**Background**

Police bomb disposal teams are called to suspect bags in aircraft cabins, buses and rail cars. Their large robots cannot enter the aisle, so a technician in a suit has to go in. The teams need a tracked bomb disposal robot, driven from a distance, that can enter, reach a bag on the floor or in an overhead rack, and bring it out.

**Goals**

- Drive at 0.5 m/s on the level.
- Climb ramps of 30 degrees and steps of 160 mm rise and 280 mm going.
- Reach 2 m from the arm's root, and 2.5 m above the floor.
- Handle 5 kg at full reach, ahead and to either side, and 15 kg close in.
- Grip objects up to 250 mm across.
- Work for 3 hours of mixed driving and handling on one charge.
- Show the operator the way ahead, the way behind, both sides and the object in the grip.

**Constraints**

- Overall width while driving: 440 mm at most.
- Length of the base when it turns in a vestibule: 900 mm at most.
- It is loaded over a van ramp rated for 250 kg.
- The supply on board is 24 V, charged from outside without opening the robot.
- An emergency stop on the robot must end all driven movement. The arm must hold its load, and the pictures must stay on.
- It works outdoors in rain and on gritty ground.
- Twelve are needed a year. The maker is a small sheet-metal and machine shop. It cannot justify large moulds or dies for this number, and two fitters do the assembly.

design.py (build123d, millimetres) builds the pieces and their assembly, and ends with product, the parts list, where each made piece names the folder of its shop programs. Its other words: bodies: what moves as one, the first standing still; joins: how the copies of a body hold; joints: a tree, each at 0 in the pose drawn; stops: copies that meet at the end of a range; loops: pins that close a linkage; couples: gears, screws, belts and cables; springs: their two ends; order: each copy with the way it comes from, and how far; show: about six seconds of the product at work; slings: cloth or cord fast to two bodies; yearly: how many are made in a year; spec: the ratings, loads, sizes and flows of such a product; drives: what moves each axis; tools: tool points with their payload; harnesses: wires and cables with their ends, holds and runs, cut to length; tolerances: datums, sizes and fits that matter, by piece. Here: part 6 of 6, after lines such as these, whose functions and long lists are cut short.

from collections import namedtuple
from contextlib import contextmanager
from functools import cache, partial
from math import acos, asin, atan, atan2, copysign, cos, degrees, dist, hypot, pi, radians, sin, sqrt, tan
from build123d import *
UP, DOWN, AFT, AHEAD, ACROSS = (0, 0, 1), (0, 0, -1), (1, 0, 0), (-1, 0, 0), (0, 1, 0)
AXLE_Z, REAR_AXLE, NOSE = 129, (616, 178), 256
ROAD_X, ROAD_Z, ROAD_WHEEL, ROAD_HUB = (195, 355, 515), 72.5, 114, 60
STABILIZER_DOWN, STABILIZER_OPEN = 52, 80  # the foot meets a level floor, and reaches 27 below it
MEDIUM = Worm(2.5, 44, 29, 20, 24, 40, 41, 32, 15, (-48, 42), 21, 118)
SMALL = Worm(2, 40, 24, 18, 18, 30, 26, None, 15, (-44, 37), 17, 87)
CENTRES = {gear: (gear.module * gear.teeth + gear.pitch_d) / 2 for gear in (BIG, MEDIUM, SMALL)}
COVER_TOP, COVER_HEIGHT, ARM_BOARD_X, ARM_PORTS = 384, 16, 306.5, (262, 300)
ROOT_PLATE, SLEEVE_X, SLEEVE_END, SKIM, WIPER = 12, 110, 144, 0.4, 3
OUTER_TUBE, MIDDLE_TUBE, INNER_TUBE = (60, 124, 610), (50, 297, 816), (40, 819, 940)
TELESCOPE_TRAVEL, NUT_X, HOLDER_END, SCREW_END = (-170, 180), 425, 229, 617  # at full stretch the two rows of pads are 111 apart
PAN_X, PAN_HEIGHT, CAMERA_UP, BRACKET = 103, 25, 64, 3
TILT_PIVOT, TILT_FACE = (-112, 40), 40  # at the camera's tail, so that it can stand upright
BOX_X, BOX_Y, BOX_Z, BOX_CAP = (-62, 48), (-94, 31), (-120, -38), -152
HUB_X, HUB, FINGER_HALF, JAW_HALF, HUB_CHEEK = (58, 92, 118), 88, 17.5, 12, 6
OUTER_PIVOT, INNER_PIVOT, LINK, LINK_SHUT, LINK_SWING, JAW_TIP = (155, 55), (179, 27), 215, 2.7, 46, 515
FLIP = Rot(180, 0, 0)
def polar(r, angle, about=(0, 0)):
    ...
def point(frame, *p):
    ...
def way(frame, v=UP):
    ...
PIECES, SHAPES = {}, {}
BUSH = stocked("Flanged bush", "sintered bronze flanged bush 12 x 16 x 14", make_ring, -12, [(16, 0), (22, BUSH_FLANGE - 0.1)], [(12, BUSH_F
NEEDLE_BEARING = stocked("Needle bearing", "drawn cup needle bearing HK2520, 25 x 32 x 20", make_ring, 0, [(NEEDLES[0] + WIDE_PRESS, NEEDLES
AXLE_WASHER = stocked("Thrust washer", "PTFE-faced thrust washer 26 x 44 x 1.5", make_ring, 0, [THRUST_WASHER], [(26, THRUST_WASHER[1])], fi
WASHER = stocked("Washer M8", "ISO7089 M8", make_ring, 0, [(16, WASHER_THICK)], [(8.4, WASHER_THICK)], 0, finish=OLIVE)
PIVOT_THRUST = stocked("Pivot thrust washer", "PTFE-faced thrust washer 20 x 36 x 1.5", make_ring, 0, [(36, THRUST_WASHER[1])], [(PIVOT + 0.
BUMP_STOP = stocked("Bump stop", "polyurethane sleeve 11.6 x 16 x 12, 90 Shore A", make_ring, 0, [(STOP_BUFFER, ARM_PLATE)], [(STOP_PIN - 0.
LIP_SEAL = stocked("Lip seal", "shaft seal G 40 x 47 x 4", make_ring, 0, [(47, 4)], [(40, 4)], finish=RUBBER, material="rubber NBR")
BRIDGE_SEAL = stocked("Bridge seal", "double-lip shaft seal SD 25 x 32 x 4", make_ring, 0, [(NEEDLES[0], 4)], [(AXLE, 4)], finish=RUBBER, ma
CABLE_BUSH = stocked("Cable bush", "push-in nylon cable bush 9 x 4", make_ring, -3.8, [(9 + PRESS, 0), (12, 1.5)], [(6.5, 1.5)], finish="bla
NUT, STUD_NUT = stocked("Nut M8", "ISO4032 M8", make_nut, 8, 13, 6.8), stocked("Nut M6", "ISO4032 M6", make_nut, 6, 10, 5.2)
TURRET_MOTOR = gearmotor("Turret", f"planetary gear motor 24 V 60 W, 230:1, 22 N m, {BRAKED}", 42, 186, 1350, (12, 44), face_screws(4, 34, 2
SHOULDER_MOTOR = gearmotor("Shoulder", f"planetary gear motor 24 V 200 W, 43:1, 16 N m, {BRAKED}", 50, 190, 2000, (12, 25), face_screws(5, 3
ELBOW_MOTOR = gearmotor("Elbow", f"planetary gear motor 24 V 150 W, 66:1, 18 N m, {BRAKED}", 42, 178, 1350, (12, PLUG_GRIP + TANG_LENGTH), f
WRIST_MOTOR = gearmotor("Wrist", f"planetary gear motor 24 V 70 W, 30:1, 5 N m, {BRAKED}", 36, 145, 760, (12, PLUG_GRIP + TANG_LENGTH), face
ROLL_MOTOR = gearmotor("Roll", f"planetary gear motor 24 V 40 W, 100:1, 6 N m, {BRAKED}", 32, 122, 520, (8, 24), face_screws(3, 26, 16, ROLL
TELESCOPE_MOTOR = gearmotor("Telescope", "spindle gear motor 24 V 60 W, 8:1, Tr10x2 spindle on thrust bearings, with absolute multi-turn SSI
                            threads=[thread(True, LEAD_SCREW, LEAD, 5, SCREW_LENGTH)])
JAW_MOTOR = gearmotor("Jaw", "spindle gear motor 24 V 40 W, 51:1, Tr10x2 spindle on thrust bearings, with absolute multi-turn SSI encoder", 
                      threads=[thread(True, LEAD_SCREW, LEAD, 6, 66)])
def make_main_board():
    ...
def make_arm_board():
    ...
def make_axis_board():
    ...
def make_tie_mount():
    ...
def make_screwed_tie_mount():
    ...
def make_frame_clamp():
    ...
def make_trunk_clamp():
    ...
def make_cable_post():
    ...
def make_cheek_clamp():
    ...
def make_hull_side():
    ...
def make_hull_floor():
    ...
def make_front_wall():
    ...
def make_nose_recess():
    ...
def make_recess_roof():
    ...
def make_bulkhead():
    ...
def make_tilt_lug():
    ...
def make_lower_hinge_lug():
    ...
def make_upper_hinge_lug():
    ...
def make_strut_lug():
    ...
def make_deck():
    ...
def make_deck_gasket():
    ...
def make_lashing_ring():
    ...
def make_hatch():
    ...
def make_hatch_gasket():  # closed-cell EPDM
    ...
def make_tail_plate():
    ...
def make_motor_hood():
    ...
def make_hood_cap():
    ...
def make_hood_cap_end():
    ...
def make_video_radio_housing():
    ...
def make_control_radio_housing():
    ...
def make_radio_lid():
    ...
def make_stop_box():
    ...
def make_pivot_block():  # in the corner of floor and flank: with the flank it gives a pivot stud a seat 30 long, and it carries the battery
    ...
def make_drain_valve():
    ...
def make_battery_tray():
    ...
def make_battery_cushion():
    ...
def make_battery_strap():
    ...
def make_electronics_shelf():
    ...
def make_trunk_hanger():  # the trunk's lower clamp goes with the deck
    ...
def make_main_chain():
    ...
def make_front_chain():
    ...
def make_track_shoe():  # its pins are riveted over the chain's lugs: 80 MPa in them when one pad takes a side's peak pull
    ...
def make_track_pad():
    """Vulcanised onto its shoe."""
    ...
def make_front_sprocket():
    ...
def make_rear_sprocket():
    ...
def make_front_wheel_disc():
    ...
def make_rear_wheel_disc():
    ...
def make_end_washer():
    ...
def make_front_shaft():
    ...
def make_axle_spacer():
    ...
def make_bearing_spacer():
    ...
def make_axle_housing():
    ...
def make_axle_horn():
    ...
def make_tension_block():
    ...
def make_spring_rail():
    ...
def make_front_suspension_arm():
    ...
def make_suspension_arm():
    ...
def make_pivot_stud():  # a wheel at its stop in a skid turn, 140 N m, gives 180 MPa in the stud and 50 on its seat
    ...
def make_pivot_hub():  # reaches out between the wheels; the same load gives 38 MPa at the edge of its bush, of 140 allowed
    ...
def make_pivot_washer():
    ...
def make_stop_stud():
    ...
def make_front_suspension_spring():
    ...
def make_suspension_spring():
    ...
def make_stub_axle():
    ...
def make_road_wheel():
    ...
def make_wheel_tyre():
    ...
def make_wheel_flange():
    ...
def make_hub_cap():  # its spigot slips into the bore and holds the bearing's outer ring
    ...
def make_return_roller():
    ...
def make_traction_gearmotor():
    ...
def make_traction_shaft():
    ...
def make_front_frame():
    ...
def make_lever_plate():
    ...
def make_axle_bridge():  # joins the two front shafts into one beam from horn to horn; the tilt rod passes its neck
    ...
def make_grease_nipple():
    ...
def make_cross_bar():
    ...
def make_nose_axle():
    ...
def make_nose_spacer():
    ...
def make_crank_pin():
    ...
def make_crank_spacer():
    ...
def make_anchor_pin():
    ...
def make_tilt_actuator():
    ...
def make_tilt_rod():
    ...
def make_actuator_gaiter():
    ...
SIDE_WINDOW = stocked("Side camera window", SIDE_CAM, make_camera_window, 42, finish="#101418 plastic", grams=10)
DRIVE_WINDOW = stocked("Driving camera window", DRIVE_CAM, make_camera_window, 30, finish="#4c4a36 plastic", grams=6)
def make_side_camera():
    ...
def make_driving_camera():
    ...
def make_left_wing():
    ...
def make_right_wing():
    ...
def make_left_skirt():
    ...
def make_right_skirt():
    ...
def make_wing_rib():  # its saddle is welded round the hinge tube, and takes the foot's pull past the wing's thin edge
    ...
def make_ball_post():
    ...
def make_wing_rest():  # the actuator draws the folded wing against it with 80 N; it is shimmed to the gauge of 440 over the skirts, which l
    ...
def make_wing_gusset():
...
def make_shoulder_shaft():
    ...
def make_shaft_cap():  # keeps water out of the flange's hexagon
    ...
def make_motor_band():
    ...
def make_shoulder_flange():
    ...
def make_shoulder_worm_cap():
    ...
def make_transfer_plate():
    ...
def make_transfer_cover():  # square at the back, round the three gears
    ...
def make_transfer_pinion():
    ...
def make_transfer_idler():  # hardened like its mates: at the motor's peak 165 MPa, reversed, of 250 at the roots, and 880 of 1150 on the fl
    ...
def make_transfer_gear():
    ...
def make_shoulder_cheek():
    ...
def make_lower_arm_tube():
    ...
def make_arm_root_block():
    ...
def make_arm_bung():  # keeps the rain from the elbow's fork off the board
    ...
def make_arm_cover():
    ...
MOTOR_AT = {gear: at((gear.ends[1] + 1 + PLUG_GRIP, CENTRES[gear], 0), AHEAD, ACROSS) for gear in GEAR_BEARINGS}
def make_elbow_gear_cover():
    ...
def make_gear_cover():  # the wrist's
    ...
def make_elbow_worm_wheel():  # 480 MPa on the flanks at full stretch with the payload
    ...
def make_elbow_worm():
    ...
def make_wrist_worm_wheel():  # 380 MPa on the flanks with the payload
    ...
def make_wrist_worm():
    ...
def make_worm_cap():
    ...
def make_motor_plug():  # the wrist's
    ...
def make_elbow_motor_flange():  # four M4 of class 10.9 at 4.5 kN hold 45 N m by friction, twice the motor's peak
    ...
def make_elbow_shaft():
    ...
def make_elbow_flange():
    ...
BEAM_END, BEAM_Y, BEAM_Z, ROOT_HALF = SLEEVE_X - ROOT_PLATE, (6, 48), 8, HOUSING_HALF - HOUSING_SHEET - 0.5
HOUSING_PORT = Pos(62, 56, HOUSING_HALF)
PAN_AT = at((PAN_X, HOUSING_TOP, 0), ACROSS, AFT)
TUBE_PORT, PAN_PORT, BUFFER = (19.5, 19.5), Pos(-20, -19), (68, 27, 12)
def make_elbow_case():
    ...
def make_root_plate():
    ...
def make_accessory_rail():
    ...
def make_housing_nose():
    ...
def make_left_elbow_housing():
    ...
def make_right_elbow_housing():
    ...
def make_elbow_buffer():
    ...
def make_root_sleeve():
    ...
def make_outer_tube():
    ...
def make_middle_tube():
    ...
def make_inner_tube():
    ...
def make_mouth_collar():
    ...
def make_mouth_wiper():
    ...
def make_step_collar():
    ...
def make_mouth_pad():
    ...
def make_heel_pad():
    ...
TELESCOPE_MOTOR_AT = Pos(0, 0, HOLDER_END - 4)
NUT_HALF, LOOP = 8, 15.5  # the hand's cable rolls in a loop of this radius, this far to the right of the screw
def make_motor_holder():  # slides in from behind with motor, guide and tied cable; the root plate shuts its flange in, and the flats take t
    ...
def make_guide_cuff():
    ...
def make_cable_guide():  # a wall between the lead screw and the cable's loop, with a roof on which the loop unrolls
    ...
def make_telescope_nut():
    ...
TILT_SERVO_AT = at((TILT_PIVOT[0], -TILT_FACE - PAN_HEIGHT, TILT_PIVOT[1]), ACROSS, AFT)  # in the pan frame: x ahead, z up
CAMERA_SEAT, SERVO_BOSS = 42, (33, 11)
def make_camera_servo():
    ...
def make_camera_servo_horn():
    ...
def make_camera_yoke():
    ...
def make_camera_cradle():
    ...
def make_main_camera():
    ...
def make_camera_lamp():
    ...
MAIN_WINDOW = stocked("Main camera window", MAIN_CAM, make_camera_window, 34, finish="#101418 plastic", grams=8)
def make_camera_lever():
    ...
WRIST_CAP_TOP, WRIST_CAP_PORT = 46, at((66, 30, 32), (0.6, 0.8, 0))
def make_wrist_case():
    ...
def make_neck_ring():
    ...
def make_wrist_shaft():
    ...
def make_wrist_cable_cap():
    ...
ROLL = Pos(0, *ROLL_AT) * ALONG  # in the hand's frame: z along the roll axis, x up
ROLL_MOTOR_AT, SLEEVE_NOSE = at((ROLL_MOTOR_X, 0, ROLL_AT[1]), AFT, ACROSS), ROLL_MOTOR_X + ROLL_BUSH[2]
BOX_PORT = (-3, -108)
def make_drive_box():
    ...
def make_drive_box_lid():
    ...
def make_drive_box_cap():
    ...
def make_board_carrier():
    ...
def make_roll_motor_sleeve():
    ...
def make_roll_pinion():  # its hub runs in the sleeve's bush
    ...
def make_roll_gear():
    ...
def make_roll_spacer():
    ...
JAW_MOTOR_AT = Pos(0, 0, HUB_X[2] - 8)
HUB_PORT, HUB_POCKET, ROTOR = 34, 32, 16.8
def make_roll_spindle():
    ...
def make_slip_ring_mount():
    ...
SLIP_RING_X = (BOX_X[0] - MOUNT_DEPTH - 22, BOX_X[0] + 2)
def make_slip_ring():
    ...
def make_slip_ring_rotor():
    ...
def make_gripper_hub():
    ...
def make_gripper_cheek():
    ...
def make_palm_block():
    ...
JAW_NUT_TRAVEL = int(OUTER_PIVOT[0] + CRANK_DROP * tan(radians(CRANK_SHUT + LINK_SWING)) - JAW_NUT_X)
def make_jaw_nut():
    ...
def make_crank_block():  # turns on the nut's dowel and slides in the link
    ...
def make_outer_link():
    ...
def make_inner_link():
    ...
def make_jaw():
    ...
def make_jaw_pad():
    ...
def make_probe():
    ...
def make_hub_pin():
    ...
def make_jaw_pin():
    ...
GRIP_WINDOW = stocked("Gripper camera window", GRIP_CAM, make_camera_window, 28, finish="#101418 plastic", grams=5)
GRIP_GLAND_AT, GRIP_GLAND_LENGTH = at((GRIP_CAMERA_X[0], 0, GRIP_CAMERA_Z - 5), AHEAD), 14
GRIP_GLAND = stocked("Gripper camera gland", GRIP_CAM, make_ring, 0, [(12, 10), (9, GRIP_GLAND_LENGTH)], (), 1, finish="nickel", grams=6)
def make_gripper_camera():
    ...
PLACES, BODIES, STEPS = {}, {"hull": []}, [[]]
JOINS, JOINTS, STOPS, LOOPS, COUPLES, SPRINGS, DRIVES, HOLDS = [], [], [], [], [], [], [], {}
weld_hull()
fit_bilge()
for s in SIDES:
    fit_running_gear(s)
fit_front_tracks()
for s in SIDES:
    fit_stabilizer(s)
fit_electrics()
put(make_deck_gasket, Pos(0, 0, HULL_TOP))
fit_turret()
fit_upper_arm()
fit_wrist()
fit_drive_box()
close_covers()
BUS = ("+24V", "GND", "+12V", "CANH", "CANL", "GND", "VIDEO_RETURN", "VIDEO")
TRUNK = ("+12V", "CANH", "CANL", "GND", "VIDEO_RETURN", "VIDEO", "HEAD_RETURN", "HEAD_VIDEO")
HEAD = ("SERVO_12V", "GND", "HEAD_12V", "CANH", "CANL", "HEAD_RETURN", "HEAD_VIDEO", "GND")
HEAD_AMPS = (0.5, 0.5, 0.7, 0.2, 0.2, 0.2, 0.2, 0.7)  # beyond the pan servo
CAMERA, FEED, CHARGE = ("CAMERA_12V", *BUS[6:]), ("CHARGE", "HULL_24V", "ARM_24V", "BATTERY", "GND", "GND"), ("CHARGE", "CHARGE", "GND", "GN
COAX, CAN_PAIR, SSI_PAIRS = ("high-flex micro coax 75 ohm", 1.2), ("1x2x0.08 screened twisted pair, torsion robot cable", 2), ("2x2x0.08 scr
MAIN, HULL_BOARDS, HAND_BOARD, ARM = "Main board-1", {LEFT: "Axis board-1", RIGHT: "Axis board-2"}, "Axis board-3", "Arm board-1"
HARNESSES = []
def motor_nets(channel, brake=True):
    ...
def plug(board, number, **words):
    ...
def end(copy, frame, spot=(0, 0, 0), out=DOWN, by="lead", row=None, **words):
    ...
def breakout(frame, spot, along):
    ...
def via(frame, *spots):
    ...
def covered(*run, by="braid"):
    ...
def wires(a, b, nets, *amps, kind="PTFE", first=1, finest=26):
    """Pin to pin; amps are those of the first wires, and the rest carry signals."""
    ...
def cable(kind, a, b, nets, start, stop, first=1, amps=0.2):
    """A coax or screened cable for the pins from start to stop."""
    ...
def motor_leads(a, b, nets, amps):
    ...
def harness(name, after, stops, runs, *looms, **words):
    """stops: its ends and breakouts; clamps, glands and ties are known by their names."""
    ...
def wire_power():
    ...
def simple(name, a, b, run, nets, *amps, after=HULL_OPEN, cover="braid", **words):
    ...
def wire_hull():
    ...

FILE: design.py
def wire_arm():
    tube, threaded = UPPER * TUBE, {"fitted_in_place": True}
    barrel = SHOULDER * BARREL_AT
    trunk = ["ARM_12V>+12V", *(f"GND>{net}" if net.endswith("RETURN") else net for net in TRUNK[1:])]
    harness("Trunk", "@lower arm",
            {"feed": plug(MAIN, 2, after="@deck", **threaded), "main": plug(MAIN, 15, after="@deck", **threaded),
             "supply": plug(ARM, 1, **threaded), "signals": plug(ARM, 2, **threaded), "drive": plug(ARM, 3, **threaded),
             "motor": end("Shoulder gearmotor-1", barrel, (0, (SHOULDER_MOTOR.d - 3) / 2, 14 - SHOULDER_MOTOR.length), ACROSS),
             "barrel": {"by": "Motor band-1", **breakout(barrel, (0, LEAD_OFF, BAND_Z), UP)}, "gearhead": {"by": "tape", "on": "Shoulder gearmotor-1", **breakout(barrel, (0, LEAD_OFF, -43), UP)},
             "tail": breakout(Pos(), (312, -4, 424), AHEAD), "foot": breakout(Pos(), (218, 22, 544), (-0.4, 1, -0.4)), "head": breakout(LOWER, (ARM_PORTS[0] + 2, -12, 8), (0, -0.2, -1))},
            [["feed", "tail"], ["main", "tail"], covered("tail", (236, -30, 400), (196, -44, 346), (192, -20, 324), "hanger"), ["hanger", (200, -12, 400), (232, 6, 425), (206, 36, 445), (174, 8, 462), (200, -32, 480), "turret"], covered("turret", (230, -14, 566), "foot", by="shrink"),
             covered("motor", "barrel", "gearhead", "under motor", (206, -36, 528), "foot"),
             covered("foot", "disc", "case", (72, 66, 662), "cheek", *via(LOWER, (232, 2, 62), (ARM_PORTS[0], 0, 34)), "head"), *(["head", name] for name in ("supply", "signals", "drive"))],
            wires("feed", "supply", ("ARM_24V>+24V", "GND"), 16, 16), wires("main", "signals", trunk[:1], 1, finest=22),
            *(cable(kind, "main", "signals", trunk, *pins) for kind, pins in ((CAN_PAIR, (2, 4)), (COAX, (5, 6)), (COAX, (7, 8)))), motor_leads("drive", "motor", motor_nets(1), 8.3))
    upper = {"elbow": plug(ARM, 4), "telescope": plug(ARM, 5), "camera": plug(ARM, 6), "bus": plug(ARM, 7)}
    hand = {"hand": plug(HAND_BOARD, 1), "wrist drive": plug(HAND_BOARD, 3), "jaws": plug(HAND_BOARD, 4), "roll": plug(HAND_BOARD, 5), "view": plug(HAND_BOARD, 6)}
    bend = NUT_X + TELESCOPE_TRAVEL[1] / 2 + 24
    harness("Arm", "@roll motor",
            {**{name: words | threaded for name, words in (upper | hand).items()},
             "elbow motor": end("Elbow gearmotor-1", UPPER * MOTOR_AT[MEDIUM], (0, (3 - ELBOW_MOTOR.d) / 2, 14 - ELBOW_MOTOR.length), (0, -0.7, 0.7)),
             "telescope motor": end("Telescope gearmotor-1", tube * TELESCOPE_MOTOR_AT, (3, 10.8, -TELESCOPE_MOTOR.length), by="Micro-Fit 2x4", row=(1, -0.3, 0), after="@telescope motor", **threaded),
             "pan servo": end("Camera servo-1", UPPER * PAN_AT * PAN_PORT, by="JST GH 8", row=AFT, **threaded),
             "wrist motor": end("Wrist gearmotor-1", WRIST, (150, CENTRES[SMALL], (WRIST_MOTOR.d - 1) / 2), UP, "push-pull 8", exit=way(WRIST, AHEAD), **threaded),
             "roll motor": end("Roll gearmotor-1", HAND * ROLL_MOTOR_AT, ((1 - ROLL_MOTOR.d) / 2, 0, -100), AHEAD, "solder", pitch=1.5),
             "slip ring": end("Slip ring-1", HAND * ROLL, (0, -11, SLIP_RING_X[0] + 6), (0, -1, 0), "solder", pitch=1.3),
             "root": breakout(LOWER, (ARM_PORTS[1] + 2, -12, 8), (0, -0.2, -1)), "elbow fork": breakout(UPPER, (70, 54, 30), (0.5, 0, -1)),
             **{name: {"tie": "Motor holder-1", "after": "Cable guide-1", **breakout(tube, (LOOP - 0.5, LOOP - 0.5, z), UP)} for name, z in (("port", SLEEVE_X + 40), ("holder", HOLDER_END - 18))},
             "wrist fork": breakout(WRIST, (51, 0, 31), AFT), "hand fork": breakout(HAND, (-112, -34, -102), (-0.6, -0.8, 0))},
            [*([name, "root"] for name in upper), covered("root", point(LOWER, ARM_PORTS[1], 0, 36), "arm", point(LOWER, 520, 66, 72), "housing", point(UPPER * HOUSING_PORT), "elbow fork"),
             ["elbow fork", *via(UPPER, (84, 78, 25), (104, 85.5, 19), (146, 85.5, 19), (190, 76, 27)), "elbow motor"], ["elbow fork", *via(UPPER, (82, 36, 14), (98, 22, 12)), "telescope motor"],
             ["elbow fork", point(UPPER, 76, 76, 26), "pan servo"], ["elbow fork", point(tube, *TUBE_PORT, BEAM_END), point(tube, *TUBE_PORT, OUTER_TUBE[1] - 4), "port", "holder"],
             covered("holder", *via(tube, (LOOP, LOOP, bend), (0, LOOP, bend + LOOP), (-LOOP, LOOP, bend)), "nut right", by="sleeve"),
             ["nut right", point(tube, -LOOP, 0, NUT_X - 17), "nut left"], covered("nut left", "inner tube", *via(WRIST, (140, 0, 11), (76, 0, 10)), "wrist fork"),
             covered("wrist motor", point(WRIST * WRIST_CAP_PORT), "wrist fork"),
             ["wrist fork", "wrist", *via(HAND, (0, 0, 24), (2, 2, -44)), "gears", point(HAND, 0, 4, BOX_PORT[1]), "box", point(HAND, BOX_X[0], *BOX_PORT), "hand fork"],
             *(["hand fork", name] for name in (*hand, "roll motor", "slip ring"))],
            motor_leads("elbow", "elbow motor", motor_nets(2), 6.3), motor_leads("telescope", "telescope motor", motor_nets(3, False), 2.5),
            wires("camera", "pan servo", (*HEAD[:3], *[None] * 4, HEAD[7]), 1, 1, *HEAD_AMPS[2:]), cable(CAN_PAIR, "camera", "pan servo", HEAD, 4, 5), cable(COAX, "camera", "pan servo", HEAD, 6, 7),
            wires("bus", "hand", ("HAND_24V>+24V", *BUS[1:3]), 4.7, 4.7, kind="silicone"), cable(CAN_PAIR, "bus", "hand", BUS, 4, 6), cable(COAX, "bus", "hand", BUS, 7, 8),
            wires("wrist drive", "wrist motor", motor_nets(1), 3, 3), wires("roll", "roll motor", motor_nets(3), 1.7, 1.7),
            wires("jaws", "slip ring", motor_nets(2, False), 1.7, 1.7), wires("view", "slip ring", CAMERA, first=9))
    grip = GRIP * ALONG
    harness("Gripper", "Gripper camera-1",
            {"rotor": end("Slip ring rotor-1", grip, (0, 0, SLIP_RING_X[1]), UP, "DF11 2x6", AFT), "motor": end("Jaw gearmotor-1", grip * JAW_MOTOR_AT, (0, 1, -JAW_MOTOR.length)),
             "camera": end("Gripper camera gland-1", GRIP * FLIP * GRIP_GLAND_AT, (0, 0, GRIP_GLAND_LENGTH), UP, "solder", pitch=1.5), "fork": breakout(grip, (0, 0, -4), UP)},
            [["rotor", *via(grip, *((*polar(6, 120 * k), 5 * k - 44) for k in range(7))), "fork"], ["fork", "motor"], covered("fork", *via(grip, (0, -6, 5), (0, -13, 7), (0, -18.2, 14), (0, -18.2, 56), (0, -HUB_PORT, 74), (0, -HUB_PORT, HUB_X[1])), "camera", by="twisted")],
            wires("motor", "rotor", motor_nets(2, False), 1.7, 1.7), wires("camera", "rotor", CAMERA, first=9))
    pan = UPPER * PAN_AT
    tilt = pan * TILT_SERVO_AT
    simple("Camera head", end("Camera servo horn-1", pan, (0, -13, PAN_HEIGHT), (0, -0.7, 0.7), row=AFT), end("Camera servo-2", tilt, (SERVO_BOSS[0], 0, SERVO_BOSS[1]), AFT), via(pan, (-24, -50, 40)), HEAD, *HEAD_AMPS, after="@main camera")
    simple("Main camera", end("Camera servo horn-2", tilt, (0, 0, PAN_HEIGHT), UP), end("Main camera-1", pan, (TILT_PIVOT[0], -10, 29), (0, -1, 0), "solder", pitch=1.5), [], HEAD[2:], *HEAD_AMPS[2:], after="@main camera", cover="twisted")


wire_power()
wire_hull()
wire_arm()

# Interlock, from the absolute encoders: the computer sums the links' moments with the rated payload. While that centre of mass lies less than 40 behind the first road wheels,
# it lowers the front tracks to the floor and keeps them there, and until they are down it frees neither tracks nor jaws nor more reach; aside it asks for the stabilizers likewise.
NOSE_DOWN = round(-degrees(asin((AXLE_Z - ROAD_Z) / NOSE)), 1)  # the front tracks stand on the floor

if __name__ == "__main__":
    assembly = Compound(children=[
        *[place * make_hull_floor() for place in PLACES["Hull floor"]],  # Hull floor
        *[place * make_nose_recess() for place in PLACES["Nose recess"]],  # Nose recess
        *[place * make_front_wall() for place in PLACES["Front wall"]],  # Front wall
        *[place * make_bulkhead() for place in PLACES["Bulkhead"]],  # Bulkhead
        *[place * make_recess_roof() for place in PLACES["Recess roof"]],  # Recess roof
        *[place * make_tilt_lug() for place in PLACES["Tilt lug"]],  # Tilt lug
        *[place * make_hull_side() for place in PLACES["Hull side"]],  # Hull side
        *[place * make_pivot_block() for place in PLACES["Pivot block"]],  # Pivot block
        *[place * make_lower_hinge_lug() for place in PLACES["Lower hinge lug"]],  # Lower hinge lug
        *[place * make_upper_hinge_lug() for place in PLACES["Upper hinge lug"]],  # Upper hinge lug
        *[place * make_strut_lug() for place in PLACES["Strut lug"]],  # Strut lug
        *[place * make_tension_block() for place in PLACES["Tension block"]],  # Tension block
        *[place * make_pivot_stud() for place in PLACES["Pivot stud"]],  # Pivot stud
        *[place * make_drain_valve() for place in PLACES["Drain valve"]],  # Drain valve
        *[place * make_small_gland() for place in PLACES["Small gland"]],  # Small gland
        *[place * make_tie_mount() for place in PLACES["Tie mount"]],  # Tie mount
        *[place * make_tilt_actuator() for place in PLACES["Tilt actuator"]],  # Tilt actuator
        *[place * make_tilt_rod() for place in PLACES["Tilt rod"]],  # Tilt rod
        *[place * make_anchor_pin() for place in PLACES["Anchor pin"]],  # Anchor pin

        *[place * SHAPES["Retaining clip 9"]() for place in PLACES["Retaining clip 9"]],  # Retaining clip 9
        *[place * make_actuator_gaiter() for place in PLACES["Actuator gaiter"]],  # Actuator gaiter
        *[place * make_battery_tray() for place in PLACES["Battery tray"]],  # Battery tray
        *[place * SHAPES["Countersunk screw M5x16"]() for place in PLACES["Countersunk screw M5x16"]],  # Countersunk screw M5x16
        *[place * make_battery_cushion() for place in PLACES["Battery cushion"]],  # Battery cushion
        *[place * make_traction_gearmotor() for place in PLACES["Traction gearmotor"]],  # Traction gearmotor
        *[place * make_traction_shaft() for place in PLACES["Traction shaft"]],  # Traction shaft
        *[place * SHAPES["Painted button screw M8x20"]() for place in PLACES["Painted button screw M8x20"]],  # Painted button screw M8x20
        *[place * make_spring_rail() for place in PLACES["Spring rail"]],  # Spring rail
        *[place * SHAPES["Black cap screw M6x25"]() for place in PLACES["Black cap screw M6x25"]],  # Black cap screw M6x25
        *[place * SHAPES["Pivot thrust washer"]() for place in PLACES["Pivot thrust washer"]],  # Pivot thrust washer
        *[place * make_stop_stud() for place in PLACES["Stop stud"]],  # Stop stud
        *[place * SHAPES["Bump stop"]() for place in PLACES["Bump stop"]],  # Bump stop
        *[place * make_front_suspension_arm() for place in PLACES["Front suspension arm"]],  # Front suspension arm
        *[place * make_stub_axle() for place in PLACES["Stub axle"]],  # Stub axle
        *[place * make_pivot_hub() for place in PLACES["Pivot hub"]],  # Pivot hub
        *[place * SHAPES["Plain bush 20x30"]() for place in PLACES["Plain bush 20x30"]],  # Plain bush 20x30
        *[place * SHAPES["Dowel 8x24"]() for place in PLACES["Dowel 8x24"]],  # Dowel 8x24
        *[place * make_front_suspension_spring() for place in PLACES["Front suspension spring"]],  # Front suspension spring
        *[place * make_pivot_washer() for place in PLACES["Pivot washer"]],  # Pivot washer
        *[place * SHAPES["Countersunk screw M6x16"]() for place in PLACES["Countersunk screw M6x16"]],  # Countersunk screw M6x16
        *[place * make_road_wheel() for place in PLACES["Road wheel"]],  # Road wheel
        *[place * make_wheel_tyre() for place in PLACES["Wheel tyre"]],  # Wheel tyre
        *[place * make_wheel_flange() for place in PLACES["Wheel flange"]],  # Wheel flange
        *[place * SHAPES["Bearing 3204 inner ring"]() for place in PLACES["Bearing 3204 inner ring"]],  # Bearing 3204 inner ring
        *[place * SHAPES["Bearing 3204 outer ring"]() for place in PLACES["Bearing 3204 outer ring"]],  # Bearing 3204 outer ring
        *[place * make_end_washer() for place in PLACES["End washer"]],  # End washer
        *[place * SHAPES["Countersunk screw M8x20"]() for place in PLACES["Countersunk screw M8x20"]],  # Countersunk screw M8x20
        *[place * make_hub_cap() for place in PLACES["Hub cap"]],  # Hub cap
        *[place * SHAPES["Painted countersunk screw M3x8"]() for place in PLACES["Painted countersunk screw M3x8"]],  # Painted countersunk screw M3x8
        *[place * make_suspension_arm() for place in PLACES["Suspension arm"]],  # Suspension arm
        *[place * make_suspension_spring() for place in PLACES["Suspension spring"]],  # Suspension spring
        *[place * SHAPES["Key 8x7x32"]() for place in PLACES["Key 8x7x32"]],  # Key 8x7x32
        *[place * make_rear_wheel_disc() for place in PLACES["Rear wheel disc"]],  # Rear wheel disc
        *[place * make_rear_sprocket() for place in PLACES["Rear sprocket"]],  # Rear sprocket
        *[place * SHAPES["Painted countersunk screw M8x20"]() for place in PLACES["Painted countersunk screw M8x20"]],  # Painted countersunk screw M8x20
        *[place * make_axle_bridge() for place in PLACES["Axle bridge"]],  # Axle bridge
        *[place * SHAPES["Needle bearing"]() for place in PLACES["Needle bearing"]],  # Needle bearing
        *[place * SHAPES["Bridge seal"]() for place in PLACES["Bridge seal"]],  # Bridge seal
        *[place * make_front_frame() for place in PLACES["Front frame"]],  # Front frame
        *[place * make_lever_plate() for place in PLACES["Lever plate"]],  # Lever plate
        *[place * make_side_camera() for place in PLACES["Side camera"]],  # Side camera
        *[place * SHAPES["Side camera window"]() for place in PLACES["Side camera window"]],  # Side camera window
        *[place * SHAPES["Button screw M4x20"]() for place in PLACES["Button screw M4x20"]],  # Button screw M4x20
        *[place * make_nose_axle() for place in PLACES["Nose axle"]],  # Nose axle
        *[place * make_frame_clamp() for place in PLACES["Frame clamp"]],  # Frame clamp
        *[place * SHAPES["Black button screw M3x8"]() for place in PLACES["Black button screw M3x8"]],  # Black button screw M3x8
        *[place * make_grease_nipple() for place in PLACES["Grease nipple"]],  # Grease nipple
        *[place * make_cross_bar() for place in PLACES["Cross bar"]],  # Cross bar
        *[place * SHAPES["Button screw M8x20"]() for place in PLACES["Button screw M8x20"]],  # Button screw M8x20
        *[place * SHAPES["Cap screw M6x35"]() for place in PLACES["Cap screw M6x35"]],  # Cap screw M6x35
        *[place * make_crank_spacer() for place in PLACES["Crank spacer"]],  # Crank spacer
        *[place * make_crank_pin() for place in PLACES["Crank pin"]],  # Crank pin
        *[place * SHAPES["Retaining clip 12"]() for place in PLACES["Retaining clip 12"]],  # Retaining clip 12
        *[place * make_axle_housing() for place in PLACES["Axle housing"]],  # Axle housing
        *[place * make_axle_horn() for place in PLACES["Axle horn"]],  # Axle horn
        *[place * SHAPES["Painted button screw M6x16"]() for place in PLACES["Painted button screw M6x16"]],  # Painted button screw M6x16
        *[place * SHAPES["Bearing 3005 inner ring"]() for place in PLACES["Bearing 3005 inner ring"]],  # Bearing 3005 inner ring
        *[place * SHAPES["Bearing 3005 outer ring"]() for place in PLACES["Bearing 3005 outer ring"]],  # Bearing 3005 outer ring
        *[place * make_bearing_spacer() for place in PLACES["Bearing spacer"]],  # Bearing spacer
        *[place * make_front_shaft() for place in PLACES["Front shaft"]],  # Front shaft
        *[place * make_front_wheel_disc() for place in PLACES["Front wheel disc"]],  # Front wheel disc
        *[place * SHAPES["Key 8x7x22"]() for place in PLACES["Key 8x7x22"]],  # Key 8x7x22
        *[place * make_front_sprocket() for place in PLACES["Front sprocket"]],  # Front sprocket
        *[place * SHAPES["Painted button screw M5x16"]() for place in PLACES["Painted button screw M5x16"]],  # Painted button screw M5x16
        *[place * make_axle_spacer() for place in PLACES["Axle spacer"]],  # Axle spacer
        *[place * SHAPES["Thrust washer"]() for place in PLACES["Thrust washer"]],  # Thrust washer
        *[place * SHAPES["Washer M8"]() for place in PLACES["Washer M8"]],  # Washer M8
        *[place * SHAPES["Hexagon bolt M8x60"]() for place in PLACES["Hexagon bolt M8x60"]],  # Hexagon bolt M8x60
        *[place * SHAPES["Nut M8"]() for place in PLACES["Nut M8"]],  # Nut M8
        *[place * make_return_roller() for place in PLACES["Return roller"]],  # Return roller
        *[place * SHAPES["Shoulder screw 12x50"]() for place in PLACES["Shoulder screw 12x50"]],  # Shoulder screw 12x50
        *[place * make_nose_spacer() for place in PLACES["Nose spacer"]],  # Nose spacer
        *[place * make_front_chain() for place in PLACES["Front chain"]],  # Front chain
        *[place * make_track_shoe() for place in PLACES["Track shoe"]],  # Track shoe
        *[place * make_track_pad() for place in PLACES["Track pad"]],  # Track pad
        *[place * make_main_chain() for place in PLACES["Main chain"]],  # Main chain
        *[place * SHAPES["Shims 8x22x1"]() for place in PLACES["Shims 8x22x1"]],  # Shims 8x22x1
        *[place * make_wing_rest() for place in PLACES["Wing rest"]],  # Wing rest
        *[place * SHAPES["Black cap screw M8x50"]() for place in PLACES["Black cap screw M8x50"]],  # Black cap screw M8x50
        *[place * make_left_wing() for place in PLACES["Left wing"]],  # Left wing
        *[place * make_hinge_tube() for place in PLACES["Hinge tube"]],  # Hinge tube
        *[place * make_wing_rib() for place in PLACES["Wing rib"]],  # Wing rib
        *[place * make_ball_post() for place in PLACES["Ball post"]],  # Ball post
        *[place * make_wing_gusset() for place in PLACES["Wing gusset"]],  # Wing gusset
        *[place * make_left_skirt() for place in PLACES["Left skirt"]],  # Left skirt
        *[place * make_left_stabilizer_foot() for place in PLACES["Left stabilizer foot"]],  # Left stabilizer foot
        *[place * SHAPES["Flanged bush"]() for place in PLACES["Flanged bush"]],  # Flanged bush
        *[place * SHAPES["Shims 12x18x2"]() for place in PLACES["Shims 12x18x2"]],  # Shims 12x18x2
        *[place * make_hinge_pin() for place in PLACES["Hinge pin"]],  # Hinge pin
        *[place * SHAPES["Shims 12x18x1"]() for place in PLACES["Shims 12x18x1"]],  # Shims 12x18x1
        *[place * make_stabilizer_actuator() for place in PLACES["Stabilizer actuator"]],  # Stabilizer actuator
        *[place * make_stabilizer_rod() for place in PLACES["Stabilizer rod"]],  # Stabilizer rod
        *[place * make_stabilizer_actuator_tube() for place in PLACES["Stabilizer actuator tube"]],  # Stabilizer actuator tube
        *[place * make_ball_socket() for place in PLACES["Ball socket"]],  # Ball socket
        *[place * make_ball_stud() for place in PLACES["Ball stud"]],  # Ball stud
        *[place * make_cardan_fork() for place in PLACES["Cardan fork"]],  # Cardan fork
        *[place * SHAPES["Shims 8x14x1"]() for place in PLACES["Shims 8x14x1"]],  # Shims 8x14x1
        *[place * make_swivel_pin() for place in PLACES["Swivel pin"]],  # Swivel pin
        *[place * SHAPES["Retaining clip 6"]() for place in PLACES["Retaining clip 6"]],  # Retaining clip 6
        *[place * make_cardan_pin() for place in PLACES["Cardan pin"]],  # Cardan pin
        *[place * make_right_wing() for place in PLACES["Right wing"]],  # Right wing
        *[place * make_right_skirt() for place in PLACES["Right skirt"]],  # Right skirt
        *[place * make_right_stabilizer_foot() for place in PLACES["Right stabilizer foot"]],  # Right stabilizer foot
        *[place * make_driving_camera() for place in PLACES["Driving camera"]],  # Driving camera
        *[place * SHAPES["Driving camera window"]() for place in PLACES["Driving camera window"]],  # Driving camera window
        *[place * SHAPES["Button screw M4x12"]() for place in PLACES["Button screw M4x12"]],  # Button screw M4x12
        *[place * SHAPES["Cable bush"]() for place in PLACES["Cable bush"]],  # Cable bush
        *[place * make_panel_socket() for place in PLACES["Panel socket"]],  # Panel socket
        *[place * make_charging_socket() for place in PLACES["Charging socket"]],  # Charging socket
        *[place * make_breather() for place in PLACES["Breather"]],  # Breather
        *[place * SHAPES["Painted button screw M5x12"]() for place in PLACES["Painted button screw M5x12"]],  # Painted button screw M5x12
        *[place * make_motor_socket() for place in PLACES["Motor socket"]],  # Motor socket
        *[place * make_battery() for place in PLACES["Battery"]],  # Battery
        *[place * make_battery_strap() for place in PLACES["Battery strap"]],  # Battery strap
        *[place * SHAPES["Button screw M5x8"]() for place in PLACES["Button screw M5x8"]],  # Button screw M5x8
        *[place * make_electronics_shelf() for place in PLACES["Electronics shelf"]],  # Electronics shelf
        *[place * SHAPES["Standoff M3x12"]() for place in PLACES["Standoff M3x12"]],  # Standoff M3x12
        *[place * make_main_board() for place in PLACES["Main board"]],  # Main board
        *[place * make_axis_board() for place in PLACES["Axis board"]],  # Axis board
        *[place * SHAPES["Button screw M3x6"]() for place in PLACES["Button screw M3x6"]],  # Button screw M3x6
        *[place * make_traction_controller() for place in PLACES["Traction controller"]],  # Traction controller
        *[place * make_contactor() for place in PLACES["Contactor"]],  # Contactor
        *[place * make_fuse_block() for place in PLACES["Fuse block"]],  # Fuse block
        *[place * make_fuse_holder() for place in PLACES["Fuse holder"]],  # Fuse holder
        *[place * make_busbar() for place in PLACES["Busbar"]],  # Busbar
        *[place * SHAPES["Nut M6"]() for place in PLACES["Nut M6"]],  # Nut M6
        *[place * SHAPES["Shims 5x10x1"]() for place in PLACES["Shims 5x10x1"]],  # Shims 5x10x1
        *[place * SHAPES["Button screw M5x12"]() for place in PLACES["Button screw M5x12"]],  # Button screw M5x12
        *[place * make_tail_plate() for place in PLACES["Tail plate"]],  # Tail plate
        *[place * make_motor_hood() for place in PLACES["Motor hood"]],  # Motor hood
        *[place * SHAPES["Button screw M5x6"]() for place in PLACES["Button screw M5x6"]],  # Button screw M5x6
        *[place * make_isolator() for place in PLACES["Isolator"]],  # Isolator
        *[place * SHAPES["Panel nut M36"]() for place in PLACES["Panel nut M36"]],  # Panel nut M36
        *[place * SHAPES["Button screw M4x10"]() for place in PLACES["Button screw M4x10"]],  # Button screw M4x10
        *[place * make_hood_cap() for place in PLACES["Hood cap"]],  # Hood cap
        *[place * make_hood_cap_end() for place in PLACES["Hood cap end"]],  # Hood cap end
        *[place * SHAPES["Panel nut M12"]() for place in PLACES["Panel nut M12"]],  # Panel nut M12
        *[place * SHAPES["Painted button screw M4x6"]() for place in PLACES["Painted button screw M4x6"]],  # Painted button screw M4x6
        *[place * make_video_radio_housing() for place in PLACES["Video radio housing"]],  # Video radio housing
        *[place * make_video_transmitter() for place in PLACES["Video transmitter"]],  # Video transmitter
        *[place * SHAPES["Button screw M4x6"]() for place in PLACES["Button screw M4x6"]],  # Button screw M4x6
        *[place * make_video_aerial() for place in PLACES["Video aerial"]],  # Video aerial
        *[place * make_radio_lid() for place in PLACES["Radio lid"]],  # Radio lid
        *[place * SHAPES["Black button screw M4x10"]() for place in PLACES["Black button screw M4x10"]],  # Black button screw M4x10
        *[place * make_control_radio_housing() for place in PLACES["Control radio housing"]],  # Control radio housing
        *[place * make_radio_modem() for place in PLACES["Radio modem"]],  # Radio modem
        *[place * make_control_aerial() for place in PLACES["Control aerial"]],  # Control aerial
        *[place * make_deck_gasket() for place in PLACES["Deck gasket"]],  # Deck gasket
        *[place * make_deck() for place in PLACES["Deck"]],  # Deck
        *[place * SHAPES["Dowel 6x20"]() for place in PLACES["Dowel 6x20"]],  # Dowel 6x20
        *[place * make_diamond_pin() for place in PLACES["Diamond pin"]],  # Diamond pin
        *[place * SHAPES["Plain bush 20x10"]() for place in PLACES["Plain bush 20x10"]],  # Plain bush 20x10
        *[place * SHAPES["Turret gearmotor"]() for place in PLACES["Turret gearmotor"]],  # Turret gearmotor
        *[place * SHAPES["Turret gearmotor shaft"]() for place in PLACES["Turret gearmotor shaft"]],  # Turret gearmotor shaft
        *[place * SHAPES["Countersunk screw M4x20"]() for place in PLACES["Countersunk screw M4x20"]],  # Countersunk screw M4x20
        *[place * make_turret_pinion() for place in PLACES["Turret pinion"]],  # Turret pinion
        *[place * make_turret_disc() for place in PLACES["Turret disc"]],  # Turret disc
        *[place * make_shoulder_case() for place in PLACES["Shoulder case"]],  # Shoulder case
        *[place * SHAPES["Bearing 32908 inner ring"]() for place in PLACES["Bearing 32908 inner ring"]],  # Bearing 32908 inner ring
        *[place * SHAPES["Bearing 32908 outer ring"]() for place in PLACES["Bearing 32908 outer ring"]],  # Bearing 32908 outer ring
        *[place * make_shoulder_shaft() for place in PLACES["Shoulder shaft"]],  # Shoulder shaft
        *[place * make_shoulder_worm_wheel() for place in PLACES["Shoulder worm wheel"]],  # Shoulder worm wheel
        *[place * SHAPES["Shims 40x50x0.5"]() for place in PLACES["Shims 40x50x0.5"]],  # Shims 40x50x0.5
        *[place * make_shoulder_cover() for place in PLACES["Shoulder cover"]],  # Shoulder cover
        *[place * SHAPES["Black countersunk screw M4x14"]() for place in PLACES["Black countersunk screw M4x14"]],  # Black countersunk screw M4x14
        *[place * SHAPES["Lip seal"]() for place in PLACES["Lip seal"]],  # Lip seal
        *[place * make_shoulder_worm() for place in PLACES["Shoulder worm"]],  # Shoulder worm
        *[place * SHAPES["Bearing 7204 inner ring"]() for place in PLACES["Bearing 7204 inner ring"]],  # Bearing 7204 inner ring
        *[place * SHAPES["Bearing 7204 outer ring"]() for place in PLACES["Bearing 7204 outer ring"]],  # Bearing 7204 outer ring
        *[place * SHAPES["Shims 37x47x0.5"]() for place in PLACES["Shims 37x47x0.5"]],  # Shims 37x47x0.5
        *[place * make_shoulder_worm_cap() for place in PLACES["Shoulder worm cap"]],  # Shoulder worm cap
        *[place * SHAPES["Cap screw M4x14"]() for place in PLACES["Cap screw M4x14"]],  # Cap screw M4x14
        *[place * SHAPES["Key 5x5x20"]() for place in PLACES["Key 5x5x20"]],  # Key 5x5x20
        *[place * make_transfer_plate() for place in PLACES["Transfer plate"]],  # Transfer plate
        *[place * SHAPES["Dowel 12x32"]() for place in PLACES["Dowel 12x32"]],  # Dowel 12x32
        *[place * SHAPES["Dowel 5x16"]() for place in PLACES["Dowel 5x16"]],  # Dowel 5x16
        *[place * SHAPES["Shoulder gearmotor"]() for place in PLACES["Shoulder gearmotor"]],  # Shoulder gearmotor
        *[place * SHAPES["Shoulder gearmotor shaft"]() for place in PLACES["Shoulder gearmotor shaft"]],  # Shoulder gearmotor shaft
        *[place * make_motor_band() for place in PLACES["Motor band"]],  # Motor band
        *[place * SHAPES["Countersunk screw M6x20"]() for place in PLACES["Countersunk screw M6x20"]],  # Countersunk screw M6x20
        *[place * make_transfer_gear() for place in PLACES["Transfer gear"]],  # Transfer gear
        *[place * make_transfer_pinion() for place in PLACES["Transfer pinion"]],  # Transfer pinion
        *[place * make_transfer_idler() for place in PLACES["Transfer idler"]],  # Transfer idler
        *[place * SHAPES["Plain bush 12x15"]() for place in PLACES["Plain bush 12x15"]],  # Plain bush 12x15
        *[place * make_transfer_cover() for place in PLACES["Transfer cover"]],  # Transfer cover
        *[place * SHAPES["Black button screw M4x30"]() for place in PLACES["Black button screw M4x30"]],  # Black button screw M4x30
        *[place * make_cable_post() for place in PLACES["Cable post"]],  # Cable post
        *[place * SHAPES["Cap screw M8x30"]() for place in PLACES["Cap screw M8x30"]],  # Cap screw M8x30
        *[place * make_large_gland() for place in PLACES["Large gland"]],  # Large gland
        *[place * make_slewing_inner_ring() for place in PLACES["Slewing inner ring"]],  # Slewing inner ring
        *[place * make_slewing_outer_ring() for place in PLACES["Slewing outer ring"]],  # Slewing outer ring
        *[place * SHAPES["Cap screw M8x25"]() for place in PLACES["Cap screw M8x25"]],  # Cap screw M8x25
        *[place * make_pinion_guard() for place in PLACES["Pinion guard"]],  # Pinion guard
        *[place * make_trunk_hanger() for place in PLACES["Trunk hanger"]],  # Trunk hanger
        *[place * make_trunk_clamp() for place in PLACES["Trunk clamp"]],  # Trunk clamp
        *[place * make_lower_arm_tube() for place in PLACES["Lower arm tube"]],  # Lower arm tube
        *[place * make_arm_root_block() for place in PLACES["Arm root block"]],  # Arm root block
        *[place * make_arm_bung() for place in PLACES["Arm bung"]],  # Arm bung
        *[place * SHAPES["Grommet 20x5"]() for place in PLACES["Grommet 20x5"]],  # Grommet 20x5
        *[place * make_shoulder_cheek() for place in PLACES["Shoulder cheek"]],  # Shoulder cheek
        *[place * SHAPES["Black button screw M8x30"]() for place in PLACES["Black button screw M8x30"]],  # Black button screw M8x30
        *[place * make_cheek_clamp() for place in PLACES["Cheek clamp"]],  # Cheek clamp
        *[place * make_shoulder_flange() for place in PLACES["Shoulder flange"]],  # Shoulder flange
        *[place * make_shaft_cap() for place in PLACES["Shaft cap"]],  # Shaft cap
        *[place * SHAPES["Countersunk screw M4x10"]() for place in PLACES["Countersunk screw M4x10"]],  # Countersunk screw M4x10
        *[place * SHAPES["Painted countersunk screw M6x25"]() for place in PLACES["Painted countersunk screw M6x25"]],  # Painted countersunk screw M6x25
        *[place * make_lashing_ring() for place in PLACES["Lashing ring"]],  # Lashing ring
        *[place * SHAPES["Button screw M6x30"]() for place in PLACES["Button screw M6x30"]],  # Button screw M6x30
        *[place * make_hatch_gasket() for place in PLACES["Hatch gasket"]],  # Hatch gasket
        *[place * make_stop_box() for place in PLACES["Stop box"]],  # Stop box
        *[place * make_stop_switch() for place in PLACES["Stop switch"]],  # Stop switch
        *[place * make_stop_knob() for place in PLACES["Stop knob"]],  # Stop knob
        *[place * SHAPES["Panel nut M22"]() for place in PLACES["Panel nut M22"]],  # Panel nut M22
        *[place * make_hatch() for place in PLACES["Hatch"]],  # Hatch
        *[place * SHAPES["Painted button screw M4x12"]() for place in PLACES["Painted button screw M4x12"]],  # Painted button screw M4x12
        *[place * make_elbow_case() for place in PLACES["Elbow case"]],  # Elbow case
        *[place * SHAPES["Bearing 30202 inner ring"]() for place in PLACES["Bearing 30202 inner ring"]],  # Bearing 30202 inner ring
        *[place * SHAPES["Bearing 30202 outer ring"]() for place in PLACES["Bearing 30202 outer ring"]],  # Bearing 30202 outer ring
        *[place * SHAPES["Bearing 6908 inner ring"]() for place in PLACES["Bearing 6908 inner ring"]],  # Bearing 6908 inner ring
        *[place * SHAPES["Bearing 6908 outer ring"]() for place in PLACES["Bearing 6908 outer ring"]],  # Bearing 6908 outer ring
        *[place * make_elbow_shaft() for place in PLACES["Elbow shaft"]],  # Elbow shaft

        *[place * make_elbow_worm_wheel() for place in PLACES["Elbow worm wheel"]],  # Elbow worm wheel
        *[place * make_elbow_gear_cover() for place in PLACES["Elbow gear cover"]],  # Elbow gear cover
        *[place * SHAPES["Black countersunk screw M3x12"]() for place in PLACES["Black countersunk screw M3x12"]],  # Black countersunk screw M3x12
        *[place * make_elbow_worm() for place in PLACES["Elbow worm"]],  # Elbow worm
        *[place * SHAPES["Shims 30x35x0.5"]() for place in PLACES["Shims 30x35x0.5"]],  # Shims 30x35x0.5
        *[place * make_worm_cap() for place in PLACES["Worm cap"]],  # Worm cap
        *[place * SHAPES["Countersunk screw M4x14"]() for place in PLACES["Countersunk screw M4x14"]],  # Countersunk screw M4x14
        *[place * make_elbow_motor_flange() for place in PLACES["Elbow motor flange"]],  # Elbow motor flange
        *[place * SHAPES["Elbow gearmotor"]() for place in PLACES["Elbow gearmotor"]],  # Elbow gearmotor
        *[place * SHAPES["Elbow gearmotor shaft"]() for place in PLACES["Elbow gearmotor shaft"]],  # Elbow gearmotor shaft
        *[place * SHAPES["Black countersunk screw M4x12"]() for place in PLACES["Black countersunk screw M4x12"]],  # Black countersunk screw M4x12
        *[place * SHAPES["Shoulder screw 6x8"]() for place in PLACES["Shoulder screw 6x8"]],  # Shoulder screw 6x8
        *[place * make_root_plate() for place in PLACES["Root plate"]],  # Root plate
        *[place * SHAPES["Countersunk screw M8x30"]() for place in PLACES["Countersunk screw M8x30"]],  # Countersunk screw M8x30
        *[place * make_root_sleeve() for place in PLACES["Root sleeve"]],  # Root sleeve
        *[place * make_outer_tube() for place in PLACES["Outer tube"]],  # Outer tube
        *[place * make_motor_holder() for place in PLACES["Motor holder"]],  # Motor holder
        *[place * SHAPES["Telescope gearmotor"]() for place in PLACES["Telescope gearmotor"]],  # Telescope gearmotor
        *[place * SHAPES["Telescope gearmotor shaft"]() for place in PLACES["Telescope gearmotor shaft"]],  # Telescope gearmotor shaft
        *[place * SHAPES["Countersunk screw M3x10"]() for place in PLACES["Countersunk screw M3x10"]],  # Countersunk screw M3x10
        *[place * make_guide_cuff() for place in PLACES["Guide cuff"]],  # Guide cuff
        *[place * make_cable_guide() for place in PLACES["Cable guide"]],  # Cable guide
        *[place * make_middle_tube() for place in PLACES["Middle tube"]],  # Middle tube
        *[place * make_step_collar() for place in PLACES["Step collar"]],  # Step collar
        *[place * make_inner_tube() for place in PLACES["Inner tube"]],  # Inner tube
        *[place * make_telescope_nut() for place in PLACES["Telescope nut"]],  # Telescope nut
        *[place * make_screwed_tie_mount() for place in PLACES["Screwed tie mount"]],  # Screwed tie mount
        *[place * SHAPES["Countersunk screw M3x8"]() for place in PLACES["Countersunk screw M3x8"]],  # Countersunk screw M3x8
        *[place * SHAPES["Shims 8x14x0.5"]() for place in PLACES["Shims 8x14x0.5"]],  # Shims 8x14x0.5
        *[place * make_heel_pad() for place in PLACES["Heel pad"]],  # Heel pad
        *[place * make_mouth_pad() for place in PLACES["Mouth pad"]],  # Mouth pad
        *[place * SHAPES["Shims 10x16x0.5"]() for place in PLACES["Shims 10x16x0.5"]],  # Shims 10x16x0.5
        *[place * make_mouth_wiper() for place in PLACES["Mouth wiper"]],  # Mouth wiper
        *[place * make_mouth_collar() for place in PLACES["Mouth collar"]],  # Mouth collar
        *[place * SHAPES["Black countersunk screw M3x8"]() for place in PLACES["Black countersunk screw M3x8"]],  # Black countersunk screw M3x8
        *[place * SHAPES["Cap screw M6x20"]() for place in PLACES["Cap screw M6x20"]],  # Cap screw M6x20
        *[place * SHAPES["Cap screw M6x25"]() for place in PLACES["Cap screw M6x25"]],  # Cap screw M6x25
        *[place * make_elbow_flange() for place in PLACES["Elbow flange"]],  # Elbow flange
        *[place * SHAPES["Black countersunk screw M5x8"]() for place in PLACES["Black countersunk screw M5x8"]],  # Black countersunk screw M5x8
        *[place * make_wrist_case() for place in PLACES["Wrist case"]],  # Wrist case
        *[place * SHAPES["Bearing 6006 inner ring"]() for place in PLACES["Bearing 6006 inner ring"]],  # Bearing 6006 inner ring
        *[place * SHAPES["Bearing 6006 outer ring"]() for place in PLACES["Bearing 6006 outer ring"]],  # Bearing 6006 outer ring
        *[place * make_wrist_shaft() for place in PLACES["Wrist shaft"]],  # Wrist shaft
        *[place * SHAPES["Dowel 8x12"]() for place in PLACES["Dowel 8x12"]],  # Dowel 8x12
        *[place * make_wrist_worm_wheel() for place in PLACES["Wrist worm wheel"]],  # Wrist worm wheel
        *[place * make_gear_cover() for place in PLACES["Gear cover"]],  # Gear cover
        *[place * SHAPES["Bearing 6005 inner ring"]() for place in PLACES["Bearing 6005 inner ring"]],  # Bearing 6005 inner ring
        *[place * SHAPES["Bearing 6005 outer ring"]() for place in PLACES["Bearing 6005 outer ring"]],  # Bearing 6005 outer ring
        *[place * make_wrist_worm() for place in PLACES["Wrist worm"]],  # Wrist worm
        *[place * make_motor_plug() for place in PLACES["Motor plug"]],  # Motor plug
        *[place * SHAPES["Wrist gearmotor"]() for place in PLACES["Wrist gearmotor"]],  # Wrist gearmotor
        *[place * SHAPES["Wrist gearmotor shaft"]() for place in PLACES["Wrist gearmotor shaft"]],  # Wrist gearmotor shaft
        *[place * SHAPES["Black countersunk screw M3x20"]() for place in PLACES["Black countersunk screw M3x20"]],  # Black countersunk screw M3x20
        *[place * SHAPES["Black button screw M5x16"]() for place in PLACES["Black button screw M5x16"]],  # Black button screw M5x16
        *[place * SHAPES["Circlip 25"]() for place in PLACES["Circlip 25"]],  # Circlip 25
        *[place * make_neck_ring() for place in PLACES["Neck ring"]],  # Neck ring
        *[place * make_drive_box() for place in PLACES["Drive box"]],  # Drive box
        *[place * SHAPES["Button screw M6x12"]() for place in PLACES["Button screw M6x12"]],  # Button screw M6x12
        *[place * SHAPES["Bearing 6810 inner ring"]() for place in PLACES["Bearing 6810 inner ring"]],  # Bearing 6810 inner ring
        *[place * SHAPES["Bearing 6810 outer ring"]() for place in PLACES["Bearing 6810 outer ring"]],  # Bearing 6810 outer ring
        *[place * SHAPES["Bearing 6805 inner ring"]() for place in PLACES["Bearing 6805 inner ring"]],  # Bearing 6805 inner ring
        *[place * SHAPES["Bearing 6805 outer ring"]() for place in PLACES["Bearing 6805 outer ring"]],  # Bearing 6805 outer ring
        *[place * make_roll_spacer() for place in PLACES["Roll spacer"]],  # Roll spacer
        *[place * make_roll_gear() for place in PLACES["Roll gear"]],  # Roll gear
        *[place * make_roll_spindle() for place in PLACES["Roll spindle"]],  # Roll spindle
        *[place * make_gripper_hub() for place in PLACES["Gripper hub"]],  # Gripper hub
        *[place * SHAPES["Jaw gearmotor"]() for place in PLACES["Jaw gearmotor"]],  # Jaw gearmotor
        *[place * SHAPES["Jaw gearmotor shaft"]() for place in PLACES["Jaw gearmotor shaft"]],  # Jaw gearmotor shaft
        *[place * SHAPES["Countersunk screw M3x14"]() for place in PLACES["Countersunk screw M3x14"]],  # Countersunk screw M3x14
        *[place * SHAPES["Cap screw M5x30"]() for place in PLACES["Cap screw M5x30"]],  # Cap screw M5x30
        *[place * make_jaw_nut() for place in PLACES["Jaw nut"]],  # Jaw nut
        *[place * make_gripper_cheek() for place in PLACES["Gripper cheek"]],  # Gripper cheek
        *[place * SHAPES["Button screw M6x16"]() for place in PLACES["Button screw M6x16"]],  # Button screw M6x16
        *[place * make_palm_block() for place in PLACES["Palm block"]],  # Palm block
        *[place * make_jaw() for place in PLACES["Jaw"]],  # Jaw
        *[place * make_jaw_pad() for place in PLACES["Jaw pad"]],  # Jaw pad
        *[place * SHAPES["Button screw M4x8"]() for place in PLACES["Button screw M4x8"]],  # Button screw M4x8
        *[place * make_inner_link() for place in PLACES["Inner link"]],  # Inner link
        *[place * make_jaw_pin() for place in PLACES["Jaw pin"]],  # Jaw pin
        *[place * make_outer_link() for place in PLACES["Outer link"]],  # Outer link
        *[place * make_crank_block() for place in PLACES["Crank block"]],  # Crank block
        *[place * SHAPES["Dowel 6x32"]() for place in PLACES["Dowel 6x32"]],  # Dowel 6x32
        *[place * make_probe() for place in PLACES["Probe"]],  # Probe
        *[place * make_hub_pin() for place in PLACES["Hub pin"]],  # Hub pin
        *[place * make_gripper_camera() for place in PLACES["Gripper camera"]],  # Gripper camera
        *[place * SHAPES["Gripper camera gland"]() for place in PLACES["Gripper camera gland"]],  # Gripper camera gland
        *[place * SHAPES["Gripper camera window"]() for place in PLACES["Gripper camera window"]],  # Gripper camera window
        *[place * make_slip_ring_mount() for place in PLACES["Slip ring mount"]],  # Slip ring mount
        *[place * SHAPES["Countersunk screw M3x16"]() for place in PLACES["Countersunk screw M3x16"]],  # Countersunk screw M3x16
        *[place * make_slip_ring() for place in PLACES["Slip ring"]],  # Slip ring
        *[place * make_slip_ring_rotor() for place in PLACES["Slip ring rotor"]],  # Slip ring rotor
        *[place * SHAPES["Button screw M3x8"]() for place in PLACES["Button screw M3x8"]],  # Button screw M3x8
        *[place * make_board_carrier() for place in PLACES["Board carrier"]],  # Board carrier
        *[place * SHAPES["Tapping screw 2.9x8"]() for place in PLACES["Tapping screw 2.9x8"]],  # Tapping screw 2.9x8
        *[place * make_roll_motor_sleeve() for place in PLACES["Roll motor sleeve"]],  # Roll motor sleeve
        *[place * SHAPES["Plain bush 14x10"]() for place in PLACES["Plain bush 14x10"]],  # Plain bush 14x10
        *[place * SHAPES["Roll gearmotor"]() for place in PLACES["Roll gearmotor"]],  # Roll gearmotor
        *[place * SHAPES["Roll gearmotor shaft"]() for place in PLACES["Roll gearmotor shaft"]],  # Roll gearmotor shaft
        *[place * make_roll_pinion() for place in PLACES["Roll pinion"]],  # Roll pinion
        *[place * SHAPES["Black button screw M5x20"]() for place in PLACES["Black button screw M5x20"]],  # Black button screw M5x20
        *[place * make_drive_box_lid() for place in PLACES["Drive box lid"]],  # Drive box lid
        *[place * make_drive_box_cap() for place in PLACES["Drive box cap"]],  # Drive box cap
        *[place * SHAPES["Cap screw M4x12"]() for place in PLACES["Cap screw M4x12"]],  # Cap screw M4x12
        *[place * make_wrist_cable_cap() for place in PLACES["Wrist cable cap"]],  # Wrist cable cap
        *[place * SHAPES["Cap screw M3x10"]() for place in PLACES["Cap screw M3x10"]],  # Cap screw M3x10
        *[place * make_left_elbow_housing() for place in PLACES["Left elbow housing"]],  # Left elbow housing
        *[place * make_right_elbow_housing() for place in PLACES["Right elbow housing"]],  # Right elbow housing
        *[place * make_housing_nose() for place in PLACES["Housing nose"]],  # Housing nose
        *[place * make_elbow_buffer() for place in PLACES["Elbow buffer"]],  # Elbow buffer
        *[place * SHAPES["Grommet 22x3"]() for place in PLACES["Grommet 22x3"]],  # Grommet 22x3
        *[place * make_accessory_rail() for place in PLACES["Accessory rail"]],  # Accessory rail
        *[place * make_camera_servo() for place in PLACES["Camera servo"]],  # Camera servo
        *[place * make_camera_servo_horn() for place in PLACES["Camera servo horn"]],  # Camera servo horn
        *[place * make_camera_yoke() for place in PLACES["Camera yoke"]],  # Camera yoke
        *[place * make_camera_cradle() for place in PLACES["Camera cradle"]],  # Camera cradle
        *[place * make_main_camera() for place in PLACES["Main camera"]],  # Main camera
        *[place * make_camera_lamp() for place in PLACES["Camera lamp"]],  # Camera lamp
        *[place * SHAPES["Main camera window"]() for place in PLACES["Main camera window"]],  # Main camera window
        *[place * make_camera_lever() for place in PLACES["Camera lever"]],  # Camera lever
        *[place * SHAPES["Black button screw M5x10"]() for place in PLACES["Black button screw M5x10"]],  # Black button screw M5x10
        *[place * make_arm_cover() for place in PLACES["Arm cover"]],  # Arm cover
        *[place * make_arm_board() for place in PLACES["Arm board"]],  # Arm board
        *[place * SHAPES["Black cap screw M4x10"]() for place in PLACES["Black cap screw M4x10"]],  # Black cap screw M4x10
    ])

product = {
    "name": "Tracked bomb disposal robot",
    "yearly": 12,
    "pieces": PIECES, "bodies": BODIES, "joins": JOINS, "joints": JOINTS, "stops": STOPS, "loops": LOOPS, "couples": COUPLES, "springs": SPRINGS,
    "slings": [["Actuator gaiter-1", "tilt actuator", "hull"]],
    "drives": DRIVES, "harnesses": HARNESSES, "order": STEPS[0],
    "tolerances": {"together": [["Transfer plate", "Transfer cover"], ["Deck", "Pinion guard"], ["Wrist shaft", "Drive box"]]},  # the pin holes are reamed through both pieces, which then stay a numbered pair
    "tools": [{"on": "Gripper hub-1", "at": point(GRIP, JAW_TIP - 50, 0, 0), "payload_kg": 5}],  # at full stretch, ahead or aside on the stabilizers; 15 kg close in; astern the controller keeps the telescope in
    "show": [
        {"move": {"left track": -360, "right track": -360, "front tracks": 70, "shoulder": 30, "elbow": -10, "telescope": -150, "jaws": JAW_NUT_TRAVEL}, "seconds": 1.5},
        {"move": {"left stabilizer": STABILIZER_DOWN, "right stabilizer": STABILIZER_DOWN, "front tracks": NOSE_DOWN, "roll": 90, "camera tilt": -30}, "seconds": 1.2},
        {"move": {"shoulder": 6, "elbow": -11, "telescope": 90, "wrist": 4}, "seconds": 1.2},
        {"move": {"jaws": 10}, "seconds": 0.6},
        {"move": {"shoulder": 25, "elbow": 40, "telescope": -100, "wrist": -40, "turret": 70, "camera pan": 30}, "seconds": 2},
    ],
    "spec": {"grams": 190000, "volts": 24, "size": [None, 440, None], "run_hours": 3},
}
